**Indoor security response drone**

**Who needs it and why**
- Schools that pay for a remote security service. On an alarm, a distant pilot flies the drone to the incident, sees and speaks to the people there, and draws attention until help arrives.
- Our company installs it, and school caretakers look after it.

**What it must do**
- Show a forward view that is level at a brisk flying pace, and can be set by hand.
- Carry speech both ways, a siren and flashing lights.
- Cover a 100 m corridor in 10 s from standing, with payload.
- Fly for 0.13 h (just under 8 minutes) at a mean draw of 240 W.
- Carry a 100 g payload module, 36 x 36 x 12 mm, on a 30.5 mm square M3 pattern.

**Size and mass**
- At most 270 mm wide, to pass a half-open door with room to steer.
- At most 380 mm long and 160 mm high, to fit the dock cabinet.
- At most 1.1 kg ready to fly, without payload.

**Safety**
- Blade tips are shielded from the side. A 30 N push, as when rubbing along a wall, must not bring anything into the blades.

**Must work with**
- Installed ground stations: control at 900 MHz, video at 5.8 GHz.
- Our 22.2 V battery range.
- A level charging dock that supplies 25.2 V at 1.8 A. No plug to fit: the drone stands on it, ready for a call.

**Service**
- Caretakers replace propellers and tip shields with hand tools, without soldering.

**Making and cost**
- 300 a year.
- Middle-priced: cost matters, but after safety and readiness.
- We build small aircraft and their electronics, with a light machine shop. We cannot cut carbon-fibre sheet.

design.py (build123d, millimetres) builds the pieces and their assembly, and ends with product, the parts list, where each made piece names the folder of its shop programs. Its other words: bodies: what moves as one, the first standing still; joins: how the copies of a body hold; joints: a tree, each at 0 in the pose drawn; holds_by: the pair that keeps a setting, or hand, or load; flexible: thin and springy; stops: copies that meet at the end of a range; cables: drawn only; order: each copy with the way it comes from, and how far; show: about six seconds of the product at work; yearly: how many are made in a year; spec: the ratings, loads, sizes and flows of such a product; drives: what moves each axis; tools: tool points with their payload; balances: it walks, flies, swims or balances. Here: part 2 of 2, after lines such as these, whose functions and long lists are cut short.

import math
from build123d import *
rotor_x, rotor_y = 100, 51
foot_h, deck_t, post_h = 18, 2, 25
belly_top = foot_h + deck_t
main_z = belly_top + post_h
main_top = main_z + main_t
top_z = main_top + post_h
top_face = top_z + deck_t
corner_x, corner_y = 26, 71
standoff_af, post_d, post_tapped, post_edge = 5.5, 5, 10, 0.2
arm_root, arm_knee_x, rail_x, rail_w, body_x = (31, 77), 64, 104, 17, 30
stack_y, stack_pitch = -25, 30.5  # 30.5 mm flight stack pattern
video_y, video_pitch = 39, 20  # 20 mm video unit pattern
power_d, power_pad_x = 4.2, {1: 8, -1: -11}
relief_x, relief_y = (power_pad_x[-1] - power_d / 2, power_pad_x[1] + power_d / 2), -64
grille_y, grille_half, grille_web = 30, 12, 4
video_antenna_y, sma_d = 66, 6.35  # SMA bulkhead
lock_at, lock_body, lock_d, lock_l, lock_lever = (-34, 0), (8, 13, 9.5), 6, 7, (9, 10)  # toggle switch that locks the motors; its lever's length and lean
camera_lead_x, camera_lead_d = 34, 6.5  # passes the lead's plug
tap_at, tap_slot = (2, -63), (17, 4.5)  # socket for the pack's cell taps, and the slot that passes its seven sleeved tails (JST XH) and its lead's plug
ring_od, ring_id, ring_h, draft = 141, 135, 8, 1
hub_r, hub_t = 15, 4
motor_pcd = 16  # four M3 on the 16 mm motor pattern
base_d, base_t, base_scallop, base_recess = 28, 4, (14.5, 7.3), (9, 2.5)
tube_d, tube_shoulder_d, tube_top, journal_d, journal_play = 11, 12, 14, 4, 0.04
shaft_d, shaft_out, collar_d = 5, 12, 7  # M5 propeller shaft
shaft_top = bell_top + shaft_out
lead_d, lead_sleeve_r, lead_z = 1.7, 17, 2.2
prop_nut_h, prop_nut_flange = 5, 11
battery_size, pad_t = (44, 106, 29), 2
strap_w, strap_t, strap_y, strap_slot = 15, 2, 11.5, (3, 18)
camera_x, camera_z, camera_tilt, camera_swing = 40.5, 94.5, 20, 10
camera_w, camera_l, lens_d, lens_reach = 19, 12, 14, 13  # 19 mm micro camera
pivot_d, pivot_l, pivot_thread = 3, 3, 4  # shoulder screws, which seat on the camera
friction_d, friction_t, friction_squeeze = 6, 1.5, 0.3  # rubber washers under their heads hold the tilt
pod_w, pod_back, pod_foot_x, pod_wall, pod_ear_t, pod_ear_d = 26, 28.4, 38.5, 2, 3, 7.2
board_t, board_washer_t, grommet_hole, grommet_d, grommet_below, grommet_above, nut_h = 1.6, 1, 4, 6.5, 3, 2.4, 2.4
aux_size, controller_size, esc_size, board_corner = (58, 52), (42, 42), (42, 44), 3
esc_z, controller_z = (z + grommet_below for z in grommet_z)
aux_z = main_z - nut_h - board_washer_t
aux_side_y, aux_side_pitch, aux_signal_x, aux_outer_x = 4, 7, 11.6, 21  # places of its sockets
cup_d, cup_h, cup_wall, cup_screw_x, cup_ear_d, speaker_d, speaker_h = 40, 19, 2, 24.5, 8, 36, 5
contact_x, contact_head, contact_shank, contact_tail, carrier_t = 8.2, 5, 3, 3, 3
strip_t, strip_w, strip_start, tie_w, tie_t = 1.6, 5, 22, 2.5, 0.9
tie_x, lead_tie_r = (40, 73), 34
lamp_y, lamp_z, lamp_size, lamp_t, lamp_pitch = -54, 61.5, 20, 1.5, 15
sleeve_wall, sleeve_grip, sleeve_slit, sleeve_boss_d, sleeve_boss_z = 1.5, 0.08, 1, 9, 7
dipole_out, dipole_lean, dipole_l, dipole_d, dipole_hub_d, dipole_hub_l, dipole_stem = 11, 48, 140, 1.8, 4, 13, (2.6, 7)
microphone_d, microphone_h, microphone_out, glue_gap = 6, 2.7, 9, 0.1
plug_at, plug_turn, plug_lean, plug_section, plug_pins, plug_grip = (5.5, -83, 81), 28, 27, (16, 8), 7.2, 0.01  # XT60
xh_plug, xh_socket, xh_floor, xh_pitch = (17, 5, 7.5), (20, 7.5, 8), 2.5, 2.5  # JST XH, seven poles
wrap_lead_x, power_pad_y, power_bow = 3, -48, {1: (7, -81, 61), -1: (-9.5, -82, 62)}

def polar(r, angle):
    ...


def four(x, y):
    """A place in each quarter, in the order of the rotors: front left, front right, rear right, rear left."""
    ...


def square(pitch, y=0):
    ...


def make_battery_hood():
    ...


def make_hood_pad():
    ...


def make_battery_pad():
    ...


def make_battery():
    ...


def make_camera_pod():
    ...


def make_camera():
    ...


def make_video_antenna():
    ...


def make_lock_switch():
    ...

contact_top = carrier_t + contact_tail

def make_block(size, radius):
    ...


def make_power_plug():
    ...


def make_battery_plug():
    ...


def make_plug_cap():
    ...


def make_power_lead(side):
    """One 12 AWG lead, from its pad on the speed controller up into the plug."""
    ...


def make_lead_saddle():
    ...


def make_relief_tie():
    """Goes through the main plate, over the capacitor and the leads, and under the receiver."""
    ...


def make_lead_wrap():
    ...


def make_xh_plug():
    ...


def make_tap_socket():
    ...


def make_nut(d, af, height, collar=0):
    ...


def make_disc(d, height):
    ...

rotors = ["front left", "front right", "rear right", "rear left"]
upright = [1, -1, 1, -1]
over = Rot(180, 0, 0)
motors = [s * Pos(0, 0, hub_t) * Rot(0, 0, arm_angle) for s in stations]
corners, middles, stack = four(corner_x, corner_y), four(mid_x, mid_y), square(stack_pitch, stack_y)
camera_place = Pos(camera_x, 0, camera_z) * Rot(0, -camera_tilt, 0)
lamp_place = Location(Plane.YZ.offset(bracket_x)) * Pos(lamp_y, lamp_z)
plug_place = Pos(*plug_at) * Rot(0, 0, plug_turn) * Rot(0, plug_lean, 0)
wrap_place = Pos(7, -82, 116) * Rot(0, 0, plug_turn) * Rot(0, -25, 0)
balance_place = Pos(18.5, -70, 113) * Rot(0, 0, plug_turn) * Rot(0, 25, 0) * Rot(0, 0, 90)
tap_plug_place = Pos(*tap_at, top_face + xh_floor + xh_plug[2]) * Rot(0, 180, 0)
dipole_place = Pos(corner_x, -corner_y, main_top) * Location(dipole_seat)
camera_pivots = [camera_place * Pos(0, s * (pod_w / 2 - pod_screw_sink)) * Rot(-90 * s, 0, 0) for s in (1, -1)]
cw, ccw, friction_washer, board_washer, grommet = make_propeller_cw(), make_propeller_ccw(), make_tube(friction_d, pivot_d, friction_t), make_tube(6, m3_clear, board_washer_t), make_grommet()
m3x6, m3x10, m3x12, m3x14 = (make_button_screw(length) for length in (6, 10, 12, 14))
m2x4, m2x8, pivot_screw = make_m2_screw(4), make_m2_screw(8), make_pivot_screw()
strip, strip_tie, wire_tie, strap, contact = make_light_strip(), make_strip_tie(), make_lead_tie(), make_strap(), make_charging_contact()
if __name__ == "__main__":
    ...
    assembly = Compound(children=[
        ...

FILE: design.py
        Pos(-corner_x, microphone_h - microphone_out - corner_y, main_top + sleeve_boss_z) * Rot(90, 0, 0) * make_disc(microphone_d, microphone_h),  # Microphone-1
        Pos(0, video_antenna_y, top_face) * make_video_antenna(),  # Video antenna-1
        Pos(0, video_antenna_y, top_z) * over * make_nut(sma_d, 8, 2),  # Antenna nut-1
        Pos(*lock_at, top_z) * make_lock_switch(),  # Lock switch-1
        Pos(*lock_at, top_face) * make_nut(lock_d, 8, 2),  # Switch nut-1
        Pos(0, 0, top_face) * make_battery_pad(),  # Battery pad-1
        Pos(0, -grille_y, top_face) * make_block((6, 10, pad_t), 0.4),  # Thermistor-1
        Pos(0, 0, top_face + pad_t) * make_battery(),  # Battery-1
        Pos(0, 0, top_face) * make_battery_hood(),  # Battery hood-1
        Pos(0, 0, top_face) * make_hood_pad(),  # Hood pad-1
        *[Pos(0, y, top_face) * strap for y in (strap_y, -strap_y)],  # Battery strap
        make_camera_pod(),  # Camera pod-1
        *[Pos(x, y, top_face + pod_ear_t) * m3x12 for x, y in middles[:2]],  # Pod screw
        camera_place * make_camera(),  # Camera-1
        *[place * Pos(0, 0, -friction_squeeze) * friction_washer for place in camera_pivots],  # Camera washer
        *[place * Pos(0, 0, friction_t - friction_squeeze) * pivot_screw for place in camera_pivots],  # Camera screw
        plug_place * make_power_plug(),  # Power plug-1
        plug_place * make_plug_cap(),  # Plug cap-1
        make_power_lead(1),  # Red lead-1
        make_power_lead(-1),  # Black lead-1
        Pos(0, 0, main_top) * make_lead_saddle(),  # Lead saddle-1
        Pos(0, relief_y) * Rot(0, 0, -90) * make_relief_tie(),  # Relief tie-1
        plug_place * make_battery_plug(),  # Battery plug-1
        wrap_place * make_lead_wrap(),  # Lead wrap-1
        balance_place * make_xh_plug(),  # Balance plug-1
        Pos(*tap_at, top_face) * make_tap_socket(),  # Tap socket-1
        tap_plug_place * make_xh_plug(),  # Tap plug-1
    ])


def copies(name, first, last=None):
    return [f"{name}-{k}" for k in range(first, (last or first) + 1)]


def each(name, k, count=1):
    """The copies of a piece that belong to rotor k, counted from 0."""
    return copies(name, count * k + 1, count * k + count)


def at(place, *point):
    return tuple((place * Pos(*point)).position)


def lead(d, colour, points, first="frame"):
    """A cable through points; all but its first end lie on the frame."""
    p = [Vector(v) for v in points]
    ways = [((p[min(k + 1, len(p) - 1)] - p[k]).normalized() if k < len(p) - 1 else Vector()) + ((p[k] - p[k - 1]).normalized() if k else Vector()) for k in range(len(p))]
    return {"d": d, "finish": {"red": "#c0281e plastic", "black": "black rubber", "tan": "#9a8f78 plastic", "grey": "#3a3a3e plastic"}[colour], "through": [[first if k == 0 else "frame", [round(c, 2) for c in v], [round(c, 3) for c in w.normalized()]] for k, (v, w) in enumerate(zip(p, ways))]}


def ribbon(d, colours, points):
    """Leads that lie side by side along a level way."""
    p = [Vector(v) for v in points]
    across = [(p[min(k + 1, len(p) - 1)] - p[max(k - 1, 0)]).cross(Vector(0, 0, 1)).normalized() for k in range(len(p))]
    return [lead(d, colour, [v + a * (d + 0.1) * (n - (len(colours) - 1) / 2) for v, a in zip(p, across)]) for n, colour in enumerate(colours)]


def twin(d, points, colours=("red", "black")):
    """Two cores side by side, which twist as their way turns."""
    p, across, cores = [Vector(v) for v in points], Vector(1, 1, 0), ([], [])
    for k, v in enumerate(p):
        way = (p[min(k + 1, len(p) - 1)] - p[max(k - 1, 0)]).normalized()
        across = (across - way * across.dot(way)).normalized()
        for core, side in zip(cores, (1, -1)):
            core.append(v + across * side * d / 2)
    return [lead(d, colour, core) for colour, core in zip(colours, cores)]


def tapped(d, pitch, start, end, male=False):
    return {"male": male, "d": d, "pitch": pitch, "from": list(start), "to": list(end)}


def put(names, way=None, travel=40, **more):
    return {"put": [names] if isinstance(names, str) else names, **({"from": list(way), "travel": travel} if way else {}), **more}


up, down = (0, 0, 1), (0, 0, -1)
propeller_of = ["Anticlockwise propeller-1", "Clockwise propeller-1", "Anticlockwise propeller-2", "Clockwise propeller-2"]
pad_z = esc_z + board_t + lead_d / 2
controller_top, aux_low, aux_mid, aux_deep = controller_z + board_t + 1.5, *(aux_z - board_t - h for h in (1.5, 2.1, 3))  # heights of the sockets' mouths
aux_x, aux_left, aux_right = aux_size[0] / 2, stack_y + aux_size[1] / 2, stack_y - aux_size[1] / 2
motor_ways = [[(43, 15, 49.5), (31, 3, 51), (26, -11, 56), (19, -19, pad_z)],
              [(49, -31.5, 42.6), (41, -33, 47), (32, -31.5, 54), (19, -31, pad_z)],
              [(-44, -27, 51), (-30, -30, 55), (-19, -31, pad_z)],
              [(-49, 15, 42.4), (-44, 3, 46), (-37, -5, 51.5), (-26, -12, 56), (-19, -19, pad_z)]]
motor_leads = [wire for m, way in zip(motors, motor_ways) for wire in ribbon(lead_d, ["black"] * 3, [at(m, lead_sleeve_r, 0, lead_z), *[at(m, r, 0, lead_d / 2 + 0.1 - hub_t) for r in (lead_tie_r - 3, lead_tie_r + 3, 47)], *way])]
strip_ways = [[(sx * strip_start, sy * (arm_root[1] + 1), main_z + 1), (sx * 17, sy * 77.5, 42.5), (sx * 17, sy * 70, 41),
               *([(sx * 27, 57, 39), (sx * 32, 39, 38), (sx * 35, 0, 38)] if sy > 0 else [(sx * 23, -63, 41.5), (sx * 33, -54, 41), (sx * 36, -40, 39.5)]),
               (sx * 34.5, stack_y + aux_side_y + sy * (aux_side_pitch + 3), aux_low), (sx * aux_x, stack_y + aux_side_y + sy * aux_side_pitch, aux_low)] for sx, sy in four(1, 1)]
strip_leads = [core for way in strip_ways for core in twin(0.8, way, ("black", "black"))]


motor_name = "brushless outrunner motor 2207, 1750 rpm/V, 6S 25.2 V, 40 A for 60 s, M5 shaft, balanced to G2.5"
motor_fixed = [("Motor base", "aluminium", "black anodise", 6), ("Stator core", "steel", "steel", 8), ("Stator winding", "copper", "copper", 6)]
motor_moving = [("Bell", "aluminium", "black anodise", 2.5), ("Flux ring", "steel", "blackened steel", 9), ("Shaft", "steel", "blackened steel", 2.5)]
motor_threads = {"Motor base": [tapped(3, 0.5, (x, y, 0), (x, y, base_t)) for x, y in square(motor_pcd / math.sqrt(2))], "Shaft": [tapped(shaft_d, 0.8, (0, 0, shaft_top), (0, 0, shaft_top - 8), True)]}
post_threads = [tapped(3, 0.5, (0, 0, 0), (0, 0, post_tapped)), tapped(3, 0.5, (0, 0, post_h), (0, 0, post_h - post_tapped))]


def guard_steps(k):
    out, back = (0, 0, upright[k]), (0, 0, -upright[k])
    return [put(each("Guard", k), out, 90), put(each("Ring screw", k, 2), out), put([f"{part[0]}-{k + 1}" for part in motor_fixed + motor_moving], out, 90), put(each("Motor screw", k, 4), back, 60)]


product = {
    "name": "Indoor security response quadcopter",
    "yearly": 300,
    "pieces": {
        "Main plate": {"folder": "main_plate", "material": "aluminium 7075-T6", "finish": "black anodise"},
        "Belly plate": {"folder": "belly_plate", "material": "phenolic laminate", "finish": "#262627 plastic"},
        "Top plate": {"folder": "top_plate", "material": "phenolic laminate", "finish": "#1b1b1d plastic"},
        "Guard": {"folder": "guard", "material": "PA6-GF30", "finish": "#18181c plastic"},
        "Foot": {"folder": "foot", "material": "PA6-GF30", "finish": "#18181c plastic"},
        "Battery hood": {"folder": "battery_hood", "material": "PC-ABS", "finish": "#1e1e22 plastic"},
        "Battery pad": {"folder": "battery_pad", "material": "rubber EPDM", "finish": "black rubber"},
        "Camera pod": {"folder": "camera_pod", "material": "PETG", "finish": "#1e1e22 plastic"},
        "Dipole holder": {"folder": "dipole_holder", "material": "PETG", "finish": "#1e1e22 plastic"},
        "Microphone holder": {"folder": "microphone_holder", "material": "PETG", "finish": "#1e1e22 plastic"},
        "Speaker cup": {"folder": "speaker_cup", "material": "PETG", "finish": "#1e1e22 plastic"},
        "Contact carrier": {"folder": "contact_carrier", "material": "PETG", "finish": "#1e1e22 plastic"},
        "Lead saddle": {"folder": "lead_saddle", "material": "PETG", "finish": "#1e1e22 plastic"},
        "Charging contact": {"folder": "charging_contact", "material": "brass C360", "finish": "gold"},
        "Lamp bracket": {"folder": "lamp_bracket", "material": "aluminium 5052-H32", "finish": "black anodise"},
        "Flight controller": {"folder": "flight_controller", "material": "FR4", "finish": "#14181a plastic"},
        "Auxiliary board": {"folder": "auxiliary_board", "material": "FR4", "finish": "#14181a plastic"},
        **{name: {"bought": motor_name, "material": material, "finish": finish, "grams": grams, "threads": motor_threads.get(name, [])} for name, material, finish, grams in motor_fixed + motor_moving},
        **{f"{hand} propeller": {"bought": f"three-blade propeller 5 x 3.5 inch, 5 mm bore, {hand.lower()}", "material": "PC", "finish": "#d81b7a plastic", "grams": 3.8} for hand in ("Clockwise", "Anticlockwise")},
        "Propeller nut": {"bought": "low flanged nylon-insert propeller nut M5", "material": "aluminium", "finish": "black anodise", "grams": 0.5, "threads": [tapped(shaft_d, 0.8, (0, 0, 0), (0, 0, prop_nut_h))]},
        "Standoff": {"bought": "hexagon spacer M3 x 25, 5.5 across flats, female at both ends", "material": "aluminium", "finish": "aluminium", "grams": 1.3, "threads": post_threads},
        "Guard post": {"bought": "round spacer M3 x 25, 5 across, with spanner flats, female at both ends", "material": "aluminium", "finish": "black anodise", "grams": 0.9, "threads": post_threads},
        "Speed controller": {"bought": "four-channel brushless speed controller, 6S 25.2 V, 55 A a channel, 30.5 mm", "material": "FR4", "finish": "#202428 plastic", "grams": 15},
        "Capacitor": {"bought": "electrolytic capacitor 1000 uF 35 V, 10 x 20", "material": "aluminium", "finish": "aluminium", "grams": 3},
        "Battery": {"bought": "lithium polymer battery 6S 22.2 V 1800 mAh 100C, with two cell-tap leads", "material": "plastic", "finish": "#2a2a2c plastic", "grams": 272},
        "Thermistor": {"bought": "NTC thermistor 10k on a self-adhesive foam pad, 6 x 10", "material": "foam", "finish": "black rubber", "grams": 0.1},
        **{name: {"bought": "XT60 pigtail, male plug with sheath and 12 AWG silicone leads, 60 A", "material": material, "finish": finish, "grams": grams} for name, material, finish, grams in (
            ("Power plug", "PA6", "#e2b04a plastic", 3.5), ("Plug cap", "PA6", "#55555a plastic", 0.7), ("Red lead", "copper", "#c0281e plastic", 2.4), ("Black lead", "copper", "black plastic", 2.6))},
        "Battery plug": {"bought": "XT60 connector, female, 60 A", "material": "PA6", "finish": "#e2b04a plastic", "grams": 3.5},
        "Balance plug": {"bought": "JST XH balance plug, 7 pins", "material": "PA6", "finish": "white plastic", "grams": 0.6},
        "Tap plug": {"bought": "JST XH plug, 7 pins, black", "material": "PA6", "finish": "black plastic", "grams": 0.6},
        "Tap socket": {"bought": "JST XH socket, 7 pins, black, on a 26 AWG lead with a GH plug", "material": "PA6", "finish": "black plastic", "grams": 1.2},
        "Hood pad": {"bought": "self-adhesive EPDM foam tape, 26 x 5", "material": "foam", "finish": "black rubber", "grams": 1.4},
        "Lead wrap": {"bought": "hook-and-loop cable wrap, 10 wide", "material": "fabric", "finish": "black fabric", "grams": 0.6},
        "Battery strap": {"bought": "hook-and-loop battery strap 15 x 220 with buckle", "material": "fabric", "finish": "black fabric", "grams": 3},
        "Camera": {"bought": "digital video camera 19 mm, 1080p, 5 V 1 W", "material": "plastic", "finish": "#3c3e44 plastic", "grams": 8,
                   "threads": [tapped(2, 0.4, (0, s * camera_w / 2, 0), (0, s * (camera_w / 2 - 5), 0)) for s in (1, -1)]},
        "Video transmitter": {"bought": "digital video transmitter in finned case, 12 V 7 W", "material": "aluminium", "finish": "dark grey paint", "grams": 20,
                              "threads": [tapped(2, 0.4, (x, y, 0), (x, y, 5.5)) for x, y in square(video_pitch)]},
        "Video antenna": {"bought": "5.8 GHz antenna with SMA bulkhead", "material": "plastic", "finish": "black plastic", "grams": 6, "threads": [tapped(sma_d, 0.706, (0, 0, 0), (0, 0, -8), True)]},
        "Antenna nut": {"bought": "SMA bulkhead nut 1/4-36", "material": "brass", "finish": "gold", "grams": 0.4, "threads": [tapped(sma_d, 0.706, (0, 0, 0), (0, 0, 2))]},
        "Lock switch": {"bought": "miniature toggle switch, on-off, M6 x 0.75 bushing, on a twin lead with a plug", "material": "plastic", "finish": "#c0281e plastic", "grams": 4, "threads": [tapped(lock_d, 0.75, (0, 0, 0), (0, 0, lock_l), True)]},
        "Switch nut": {"bought": "switch nut M6 x 0.75, 8 across flats, 2 high", "material": "steel", "finish": "blackened steel", "grams": 0.4, "threads": [tapped(lock_d, 0.75, (0, 0, 0), (0, 0, 2))]},
        "Receiver": {"bought": "900 MHz control receiver in heat shrink, 5 V 0.5 W", "material": "plastic", "finish": "black plastic", "grams": 1.5},
        "Dipole": {"bought": "900 MHz T dipole antenna", "material": "plastic", "finish": "black plastic", "grams": 3},
        "Speaker": {"bought": "loudspeaker 36 mm, 8 ohm 2 W", "material": "steel", "finish": "black paint", "grams": 7},
        "Microphone": {"bought": "electret microphone 6 x 2.7 with felt face", "material": "aluminium", "finish": "black fabric", "grams": 0.3},
        "Strobe lamp": {"bought": "white LED strobe on metal board 20 x 20, 11 V, 2 W mean, lit a fifth of the time", "material": "aluminium", "finish": "#f2eec8 plastic", "grams": 2.5},
        "Light strip": {"bought": "blue LED light strip, 5 wide, 12 V 1.2 W, self-adhesive", "material": "silicone", "finish": "#8f86ff plastic", "grams": 1.6},
        "Strip tie": {"bought": "cable tie 2.5 x 100", "material": "PA6", "finish": "black plastic", "grams": 0.1, "flexible": True},
        "Lead tie": {"bought": "cable tie 2.5 x 100", "material": "PA6", "finish": "black plastic", "grams": 0.1, "flexible": True},
        "Relief tie": {"bought": "cable tie 2.5 x 150", "material": "PA6", "finish": "black plastic", "grams": 0.2, "flexible": True},
        "Grommet": {"bought": "silicone stack grommet M3, for a 4 mm hole", "material": "silicone", "finish": "#3050c0 rubber", "grams": 0.14},
        "Camera screw": {"bought": "shoulder screw M2, shoulder 3 x 3, with locking patch", "material": "steel", "finish": "blackened steel", "grams": 0.5,
                         "threads": [tapped(2, 0.4, (0, 0, -pivot_l), (0, 0, -pivot_l - pivot_thread), True)]},
        "Camera washer": {"bought": "rubber washer 3 x 6 x 1.5, 60 Shore A", "material": "rubber EPDM", "finish": "black rubber", "grams": 0.03},
        "Board washer": {"bought": "nylon washer M3, 6 x 1", "material": "PA6", "finish": "black plastic", "grams": 0.02},
        # Every screw, stud and plain nut that has no lock nut goes in with removable thread lock, which joins don't list
        **{name: {"bought": size, "finish": "blackened steel"} for name, size in {
            "Standoff screw": "ISO7380 M3x10", "Belly screw": "ISO7380 M3x12", "Foot screw": "ISO7380 M3x10", "Carrier screw": "ISO7380 M3x14", "Top screw": "ISO7380 M3x10",
            "Post screw": "ISO7380 M3x10", "Ring screw": "ISO7380 M3x12", "Cup screw": "ISO7380 M3x6", "Motor screw": "ISO7380 M3x10", "Bracket screw": "ISO7380 M3x6",
            "Pod screw": "ISO7380 M3x12", "Lamp screw": "ISO4762 M2x4",
            "Video screw": "ISO4762 M2x8", "Stud": "ROD M3x20", "Stack stud": "ROD M3x35", "Stack nut": "ISO4032 M3", "Stack lock nut": "ISO10511 M3", "Carrier nut": "ISO10511 M3",
            "Foot nut": "ISO10511 M3"}.items()},
    },
    "bodies": {
        "frame": ["Main plate-1"],
        **{f"{name} rotor": [propeller_of[k], *[f"{part[0]}-{k + 1}" for part in motor_moving], *each("Propeller nut", k)] for k, name in enumerate(rotors)},
        "camera": ["Camera-1", *copies("Camera screw", 1, 2), *copies("Camera washer", 1, 2)],
    },
    "joins": [
        *[join for k in range(4) for join in (
            [f"Light strip-{k + 1}", "Main plate-1", "glue"],
            *[[tie, "Main plate-1", "tie"] for tie in each("Strip tie", k, 2) + each("Lead tie", k)])],
        *[[contact, "Contact carrier-1", "glue"] for contact in copies("Charging contact", 1, 2)],
        *[[strap, piece, "tie"] for strap in copies("Battery strap", 1, 2) for piece in ("Battery hood-1", "Top plate-1")],
        *[["Relief tie-1", piece, "tie"] for piece in ("Main plate-1", "Lead saddle-1")],
        *[[piece, "Speed controller-1", "solder"] for piece in ("Capacitor-1", "Red lead-1", "Black lead-1")],
        ["Speaker-1", "Speaker cup-1", "glue"], ["Dipole-1", "Dipole holder-1", "glue"], ["Microphone-1", "Microphone holder-1", "glue"],
        ["Dipole holder-1", "Standoff-6", "press"], ["Microphone holder-1", "Standoff-7", "press"],
        ["Receiver-1", "Main plate-1", "glue"], ["Hood pad-1", "Battery hood-1", "glue"], *[[piece, "Top plate-1", "glue"] for piece in ("Battery pad-1", "Thermistor-1", "Tap socket-1")],
        ["Battery plug-1", "Power plug-1", "press"], ["Tap plug-1", "Tap socket-1", "press"],
    ],
    "joints": [
        *[{"name": name, "type": "hinge", "on": "frame", "moves": f"{name} rotor", "at": list(at(m, 0, 0, tube_top)), "axis": [0, 0, 1]} for name, m in zip(rotors, motors)],
        {"name": "camera tilt", "type": "hinge", "on": "frame", "moves": "camera", "at": [camera_x, 0, camera_z], "axis": [0, -1, 0], "range": [-camera_swing, camera_swing], "holds_by": ["Camera washer-1", "Camera pod-1"]},
    ],
    "stops": [{"joint": "camera tilt", "at": s * camera_swing, "between": ["Camera-1", "Camera pod-1"]} for s in (1, -1)],
    # Direct drive: 0.0055 N m/A gives 0.1 N m at 18 A and 0.19 N m at 35 A; 28,000 rpm under load.
    "drives": [{"joint": name, "by": [f"Stator winding-{k + 1}", f"Flux ring-{k + 1}"], "rated": 0.1, "peak": 0.19, "speed": 28000 * 6, "brake": False} for k, name in enumerate(rotors)],
    "tools": [{"on": "Belly plate-1", "at": [0, 0, belly_top], "payload_kg": 0.1}],
    "balances": True,
    # Rails
    #   22.2 V (25.2 V full), 12 A in a hover: battery, 12 AWG leads, XT60, speed controller with its capacitor; as in such aircraft this rail has no fuse:
    #     the flight controller reads the speed controller's shunt and holds the sum to the XT60's 60 A, with bursts to 140 A for 2 s at most
    #   25.2 V, 1.8 A in from the dock's charger: charging contacts, 2.5 A fuse, transistor as ideal diode, system rail; from there a switch and a 3 A fuse lead to the battery
    #   system rail, 1.7 A: from the dock when docked, so that a full pack rests, and from the battery when not
    #   12 V, 3 A: converter on the auxiliary board, for the strobe (0.9 A), the light strips (0.4 A), the video transmitter (0.6 A) and the 5 V converter;
    #     it shuts down under 19.2 V, unless the aircraft is on a call
    #   5 V, 2 A: converter on the auxiliary board, for the flight controller, the receiver and the speaker's and microphone's amplifiers
    #   3.3 V, 0.3 A: regulator on the flight controller, for its processor and sensors
    # Loads and inputs
    #   each motor: one 55 A channel of the speed controller, three 20 AWG leads; no brake or encoder, the rotor's place is read from back EMF
    #   speed controller: eight-core lead from the flight controller; disarming or loss of link stops it, and the XT60 isolates it
    #   lock switch: a twin lead to the flight controller, which starts no motor while the contact is open, nor on a command given before it closed, and warns the pilot
    #   cells: a seven-core tap lead to the monitor on the auxiliary board, which balances them and works the charge switch; the white plug is for a bench charger
    #   strobe, strips and video transmitter: transistors on the auxiliary board, off on the dock, a twin lead each
    #   speaker, microphone and thermistor: a twin lead each to the same board, which has a nine-core lead to the flight controller
    #   camera: one lead to the video transmitter; receiver and video transmitter: a lead each to the flight controller, a coaxial lead to the antenna
    #   leads whose plugs fit each other's sockets have the same pin-out; the flight controller's USB socket has a TVS array
    "cables": [
        *motor_leads, *strip_leads,
        lead(power_d, "red", [at(plug_place, plug_pins / 2, 0, 20), (19.5, -80, 110), (17.5, -80, 125), (9, -80, 133.5), (0, -83, 128), *[at(wrap_place, -wrap_lead_x, 0, z) for z in (6, 0, -6)], (9, -76, 104), (11, -64, 100), (13, -53, 100)]),
        lead(power_d, "black", [at(plug_place, -plug_pins / 2, 0, 20), *[at(wrap_place, wrap_lead_x, 0, z) for z in (-6, 0, 6)], (8, -83, 131), (8, -77, 138), (7, -69, 133), (10, -66, 118), (7, -63, 104), (5, -53, 100)]),
        lead(2.5, "black", [(16, -53, 95), (16.5, -62, 96.5), (16, -69.5, 104), at(balance_place, 0, 0, 0)]),
        *[lead(0.9, "tan", [(tap_at[0] + 3 + k, -53, 95), (tap_at[0] + 2 + 1.4 * k, -59, 94.5), (tap_at[0] + xh_pitch * k, -62.6, 90), at(tap_plug_place, -xh_pitch * k, 0, 0)]) for k in range(-3, 4)],  # cell taps
        lead(2.5, "black", [(*tap_at, top_face), (tap_at[0], tap_at[1], 72), (6, -67, 66), (13, -74, 60), (13.5, -76, 48), (12.5, -72, 39), (16, -62, 37.5), (aux_outer_x - 1, -56, aux_mid), (aux_outer_x, aux_right, aux_mid)]),  # cell taps to auxiliary board
        *[lead(0.8, colour, [(k - 3.5, y, z) for y, z in ((-3, esc_z + 3), (0.5, esc_z + 4), (2, esc_z + 6.5), (0, controller_top - 0.8), (-4, controller_top))])
          for k, colour in enumerate(["grey"] * 6 + ["black", "red"])],  # speed controller to flight controller
        lead(2.4, "grey", [(-21, -20.3, controller_top), (-28, -24.5, 63), (-32, -32, 59), (-33.5, -38, 50), (-33.5, -44, 40), (-30, -55, 35.5), (-21, -61, 35.5), (-14, -58.5, 37), (-aux_signal_x, aux_right, aux_low)]),  # flight controller to auxiliary board
        *[lead(1.6, colour, [(s * 3, -45, esc_z - 0.8), (s * 3, -36, 50.3), (0, -25, 50 + s), (-s * 2, -12, 50.3), (-s * 1.5, -1, 50.3), (-s, 5.5, 48), (-s, 8, 43.5), (-s, 6, 38.7), (-s, aux_left, aux_deep)])
          for s, colour in ((1, "red"), (-1, "black"))],  # battery rail to auxiliary board, with a half twist that brings red to pin 1
        *twin(1.1, [(-21, -31, controller_top), (-25, -34, 63.5), (-24, -46, 62), (-19, -58, 54), (-17.3, -63, 49), (-16.5, -63, 44.8), (-13.5, -61, 42.5), (-9, -59.5, 43.3)]),  # receiver
        lead(1.1, "black", [(9, -59.5, 43.3), (13.5, -61.5, 43.3), (15, -68, 43.3), (15.5, -76, 43.6), (15, -80, 48.5), (12.5, -81.5, 55), (13.3, -82, 59), (17, -82, 61), at(dipole_place, dipole_stem[1], 0, 0)]),  # dipole
        lead(1.6, "grey", [(21, -18.5, controller_top), (25.5, -14.5, 63.5), (26, -7, 62), (20, 3, 60), (9, 13, 55), (6, video_y - 16.5, 53)]),  # flight controller to video transmitter
        *twin(0.8, [(*lock_at, top_z - lock_body[2]), (-33, 0.5, 60.5), (-26, 3, 60), (-16, 3.5, 63), (-10.5, 0.5, 64.5), (-8.5, -4, controller_top)], ("black", "black")),  # lock switch
        *twin(1, [(-10.2, aux_left, aux_mid), (-9.8, 5.5, 41), (-8, 6, 48), (-8, 12, 53), (-8, video_y - 16.5, 53)], ("black", "red")),  # 12 V to video transmitter, red on pin 1
        lead(1.3, "black", [(0, video_y + 16.5, 53), (0, 61, 54), (0, video_antenna_y, 60), (0, video_antenna_y, top_face - 8)]),  # video antenna
        lead(1.5, "black", [at(camera_place, -camera_l / 2, 0, -3), (camera_lead_x, 0, 84), (camera_lead_x, 0, top_face), (camera_lead_x - 1, 1, 69), (25, 12, 60), (22, video_y - 5, 54), (16.5, video_y, 53)], "camera"),
        *twin(1, [(0, video_y - 6, main_z - cup_h + speaker_h), (0, video_y - 11, 35.5), (0, video_y - 20, 36), (7, 9, 37), (9.5, aux_left, aux_mid)]),  # speaker
        *twin(0.8, [(-corner_x + 2, -77.6, main_top + sleeve_boss_z), (-19, -78, 54.3), (-14.5, -77.5, 49.5), (-13.5, -75.5, 42.5), (-14, -68, 39), (-19.5, -61, 39.3), (-aux_outer_x, -55, aux_low), (-aux_outer_x, aux_right, aux_low)]),  # microphone
        *twin(1, [at(lamp_place, 9, -3, lamp_t), (31, -41, 56), (33, -40, 47), (37.5, -34, 38), (36, -24, aux_mid), (aux_x, stack_y + aux_side_y, aux_mid)]),  # strobe
        *twin(0.8, [(-3, -grille_y, top_face + 1), (-6.5, -grille_y, top_face + 0.3), (-9, -30.5, 71.5), (-16, -33, 68.5), (-27, -41, 66), (-35, -49, 55), (-38.5, -47, 43), (-39, -36, 38), (-36, -23.5, aux_low), (-aux_x, stack_y + aux_side_y, aux_low)], ("black", "black")),  # thermistor
        *[lead(1.6, colour, [(s * contact_x, -grille_y, belly_top + contact_top), (s * 7.5, -35, 28), (s * 4, -45, 26), (s * 2, -53, 25), (s, -58.2, 27), (s, -60, 31.2), (s, -57.8, 35.4), (s, aux_right, aux_deep)])
          for s, colour in ((1, "red"), (-1, "black"))],  # charging contacts
    ],
    "order": [
        put("Main plate-1"),
        *[step for k in range(4) for step in (put(each("Guard post", k, 2), (0, 0, upright[k])), put(each("Post screw", k, 2), (0, 0, -upright[k])))],
        put("Video transmitter-1", up), put(copies("Video screw", 1, 4), down), put("Receiver-1", down), put("Lead saddle-1", up),
        {"group": "speaker", "steps": [put("Speaker cup-1"), put("Speaker-1", down)]}, put("@speaker", down), put(copies("Cup screw", 1, 2), down),
        put(copies("Stack stud", 1, 4), up), put(copies("Stack nut", 1, 4), up), put(copies("Stack nut", 5, 8), down),
        put(copies("Board washer", 1, 4), down), put("Auxiliary board-1", down), put(copies("Stack lock nut", 1, 4), down),
        {"group": "speed controller", "steps": [put("Speed controller-1"), put(copies("Grommet", 1, 4), down), put("Capacitor-1", up), put(["Power plug-1", "Plug cap-1", "Red lead-1", "Black lead-1"], up)]},
        put("@speed controller", up), put("Relief tie-1", in_place="tied"),
        put(copies("Stud", 1, 4), up), put(copies("Standoff", 1, 4), down), put(copies("Standoff", 5, 12), up), put(copies("Standoff screw", 1, 4), down),
        *[put(each("Light strip", k), (0, 0, -upright[k]), 60) for k in range(4)], put(copies("Strip tie", 1, 8), in_place="tied"),
        *[step for k in range(4) for step in guard_steps(k)], put(copies("Lead tie", 1, 4), in_place="tied"),  # the motors' leads are soldered while their pads lie open
        {"group": "flight controller", "steps": [put("Flight controller-1"), put(copies("Grommet", 5, 8), down)]}, put("@flight controller", up), put(copies("Stack lock nut", 5, 8), up),
        {"group": "strobe", "steps": [put("Lamp bracket-1"), put("Strobe lamp-1", (1, 0, 0)), put(copies("Lamp screw", 1, 2), (1, 0, 0))]},
        put("@strobe", path=[[9, 0, 0], [0, 0, 60]]), put(copies("Bracket screw", 1, 2), up),
        {"group": "microphone", "steps": [put("Microphone holder-1"), put("Microphone-1", (0, -1, 0))]}, put("@microphone", up), put("Dipole holder-1", up),
        {"group": "contacts", "steps": [put("Contact carrier-1"), put(copies("Charging contact", 1, 2), down)]},
        {"group": "belly", "steps": [put("Belly plate-1"), put(copies("Foot", 1, 4), down), put("@contacts", up),
                                     put(copies("Foot screw", 1, 2) + copies("Carrier screw", 1, 2), down), put(copies("Foot nut", 1, 2) + copies("Carrier nut", 1, 2), up)]},
        put("@belly", down, 60), put(copies("Belly screw", 1, 4), down),
        {"group": "top", "steps": [put("Top plate-1"), put("Battery pad-1", up), put("Thermistor-1", up), put("Tap socket-1", up), put("Video antenna-1", up), put("Antenna nut-1", down),
                                   put("Lock switch-1", down), put("Switch nut-1", up)]},
        put("@top", up, 60), put(copies("Top screw", 1, 6), up),
        {"group": "pod", "steps": [put("Camera pod-1"), put("Camera-1", (polar(1, camera_tilt)[0], 0, polar(1, camera_tilt)[1])),
                                   *[put(f"Camera {piece}-{k}", (0, side, 0)) for k, side in ((1, 1), (2, -1)) for piece in ("washer", "screw")]]},
        put("@pod", up, 60), put(copies("Pod screw", 1, 2), up, 60), put("Dipole-1", (0, -1, 0), 30),
        {"group": "hood", "steps": [put("Battery hood-1"), put("Hood pad-1", down)]},
        put("Battery-1", up, 60), put("@hood", up, 60), put(copies("Battery strap", 1, 2), in_place="threaded"),
        *[step for k in range(4) for step in (put(propeller_of[k], (0, 0, upright[k])), put(each("Propeller nut", k), (0, 0, upright[k])))],
        put("Battery plug-1", tuple(Vector(at(plug_place, 0, 0, 1)) - Vector(plug_at)), 10),
        put("Tap plug-1", up, 10), put("Lead wrap-1", in_place="wound"), put("Balance plug-1", up),
    ],
    "show": [
        {"light": True, "move": {"camera tilt": camera_swing}, "seconds": 0.7},
        {"move": {"camera tilt": -camera_swing, **{name: 360 * s for name, s in zip(rotors, upright)}}, "seconds": 1.3},
        {"move": {"camera tilt": 0, **{name: 2160 * s for name, s in zip(rotors, upright)}}, "seconds": 2, "steady": True},
        {"move": {name: turn * s for name, s, turn in zip(rotors, upright, (3960, 3960, 4680, 4680))}, "seconds": 2, "steady": True},
    ],
    "spec": {"grams": 890, "size": [2 * rotor_x + ring_od, 2 * rotor_y + ring_od, None], "volts": 22.2, "watts": 240, "run_hours": 0.13},
}
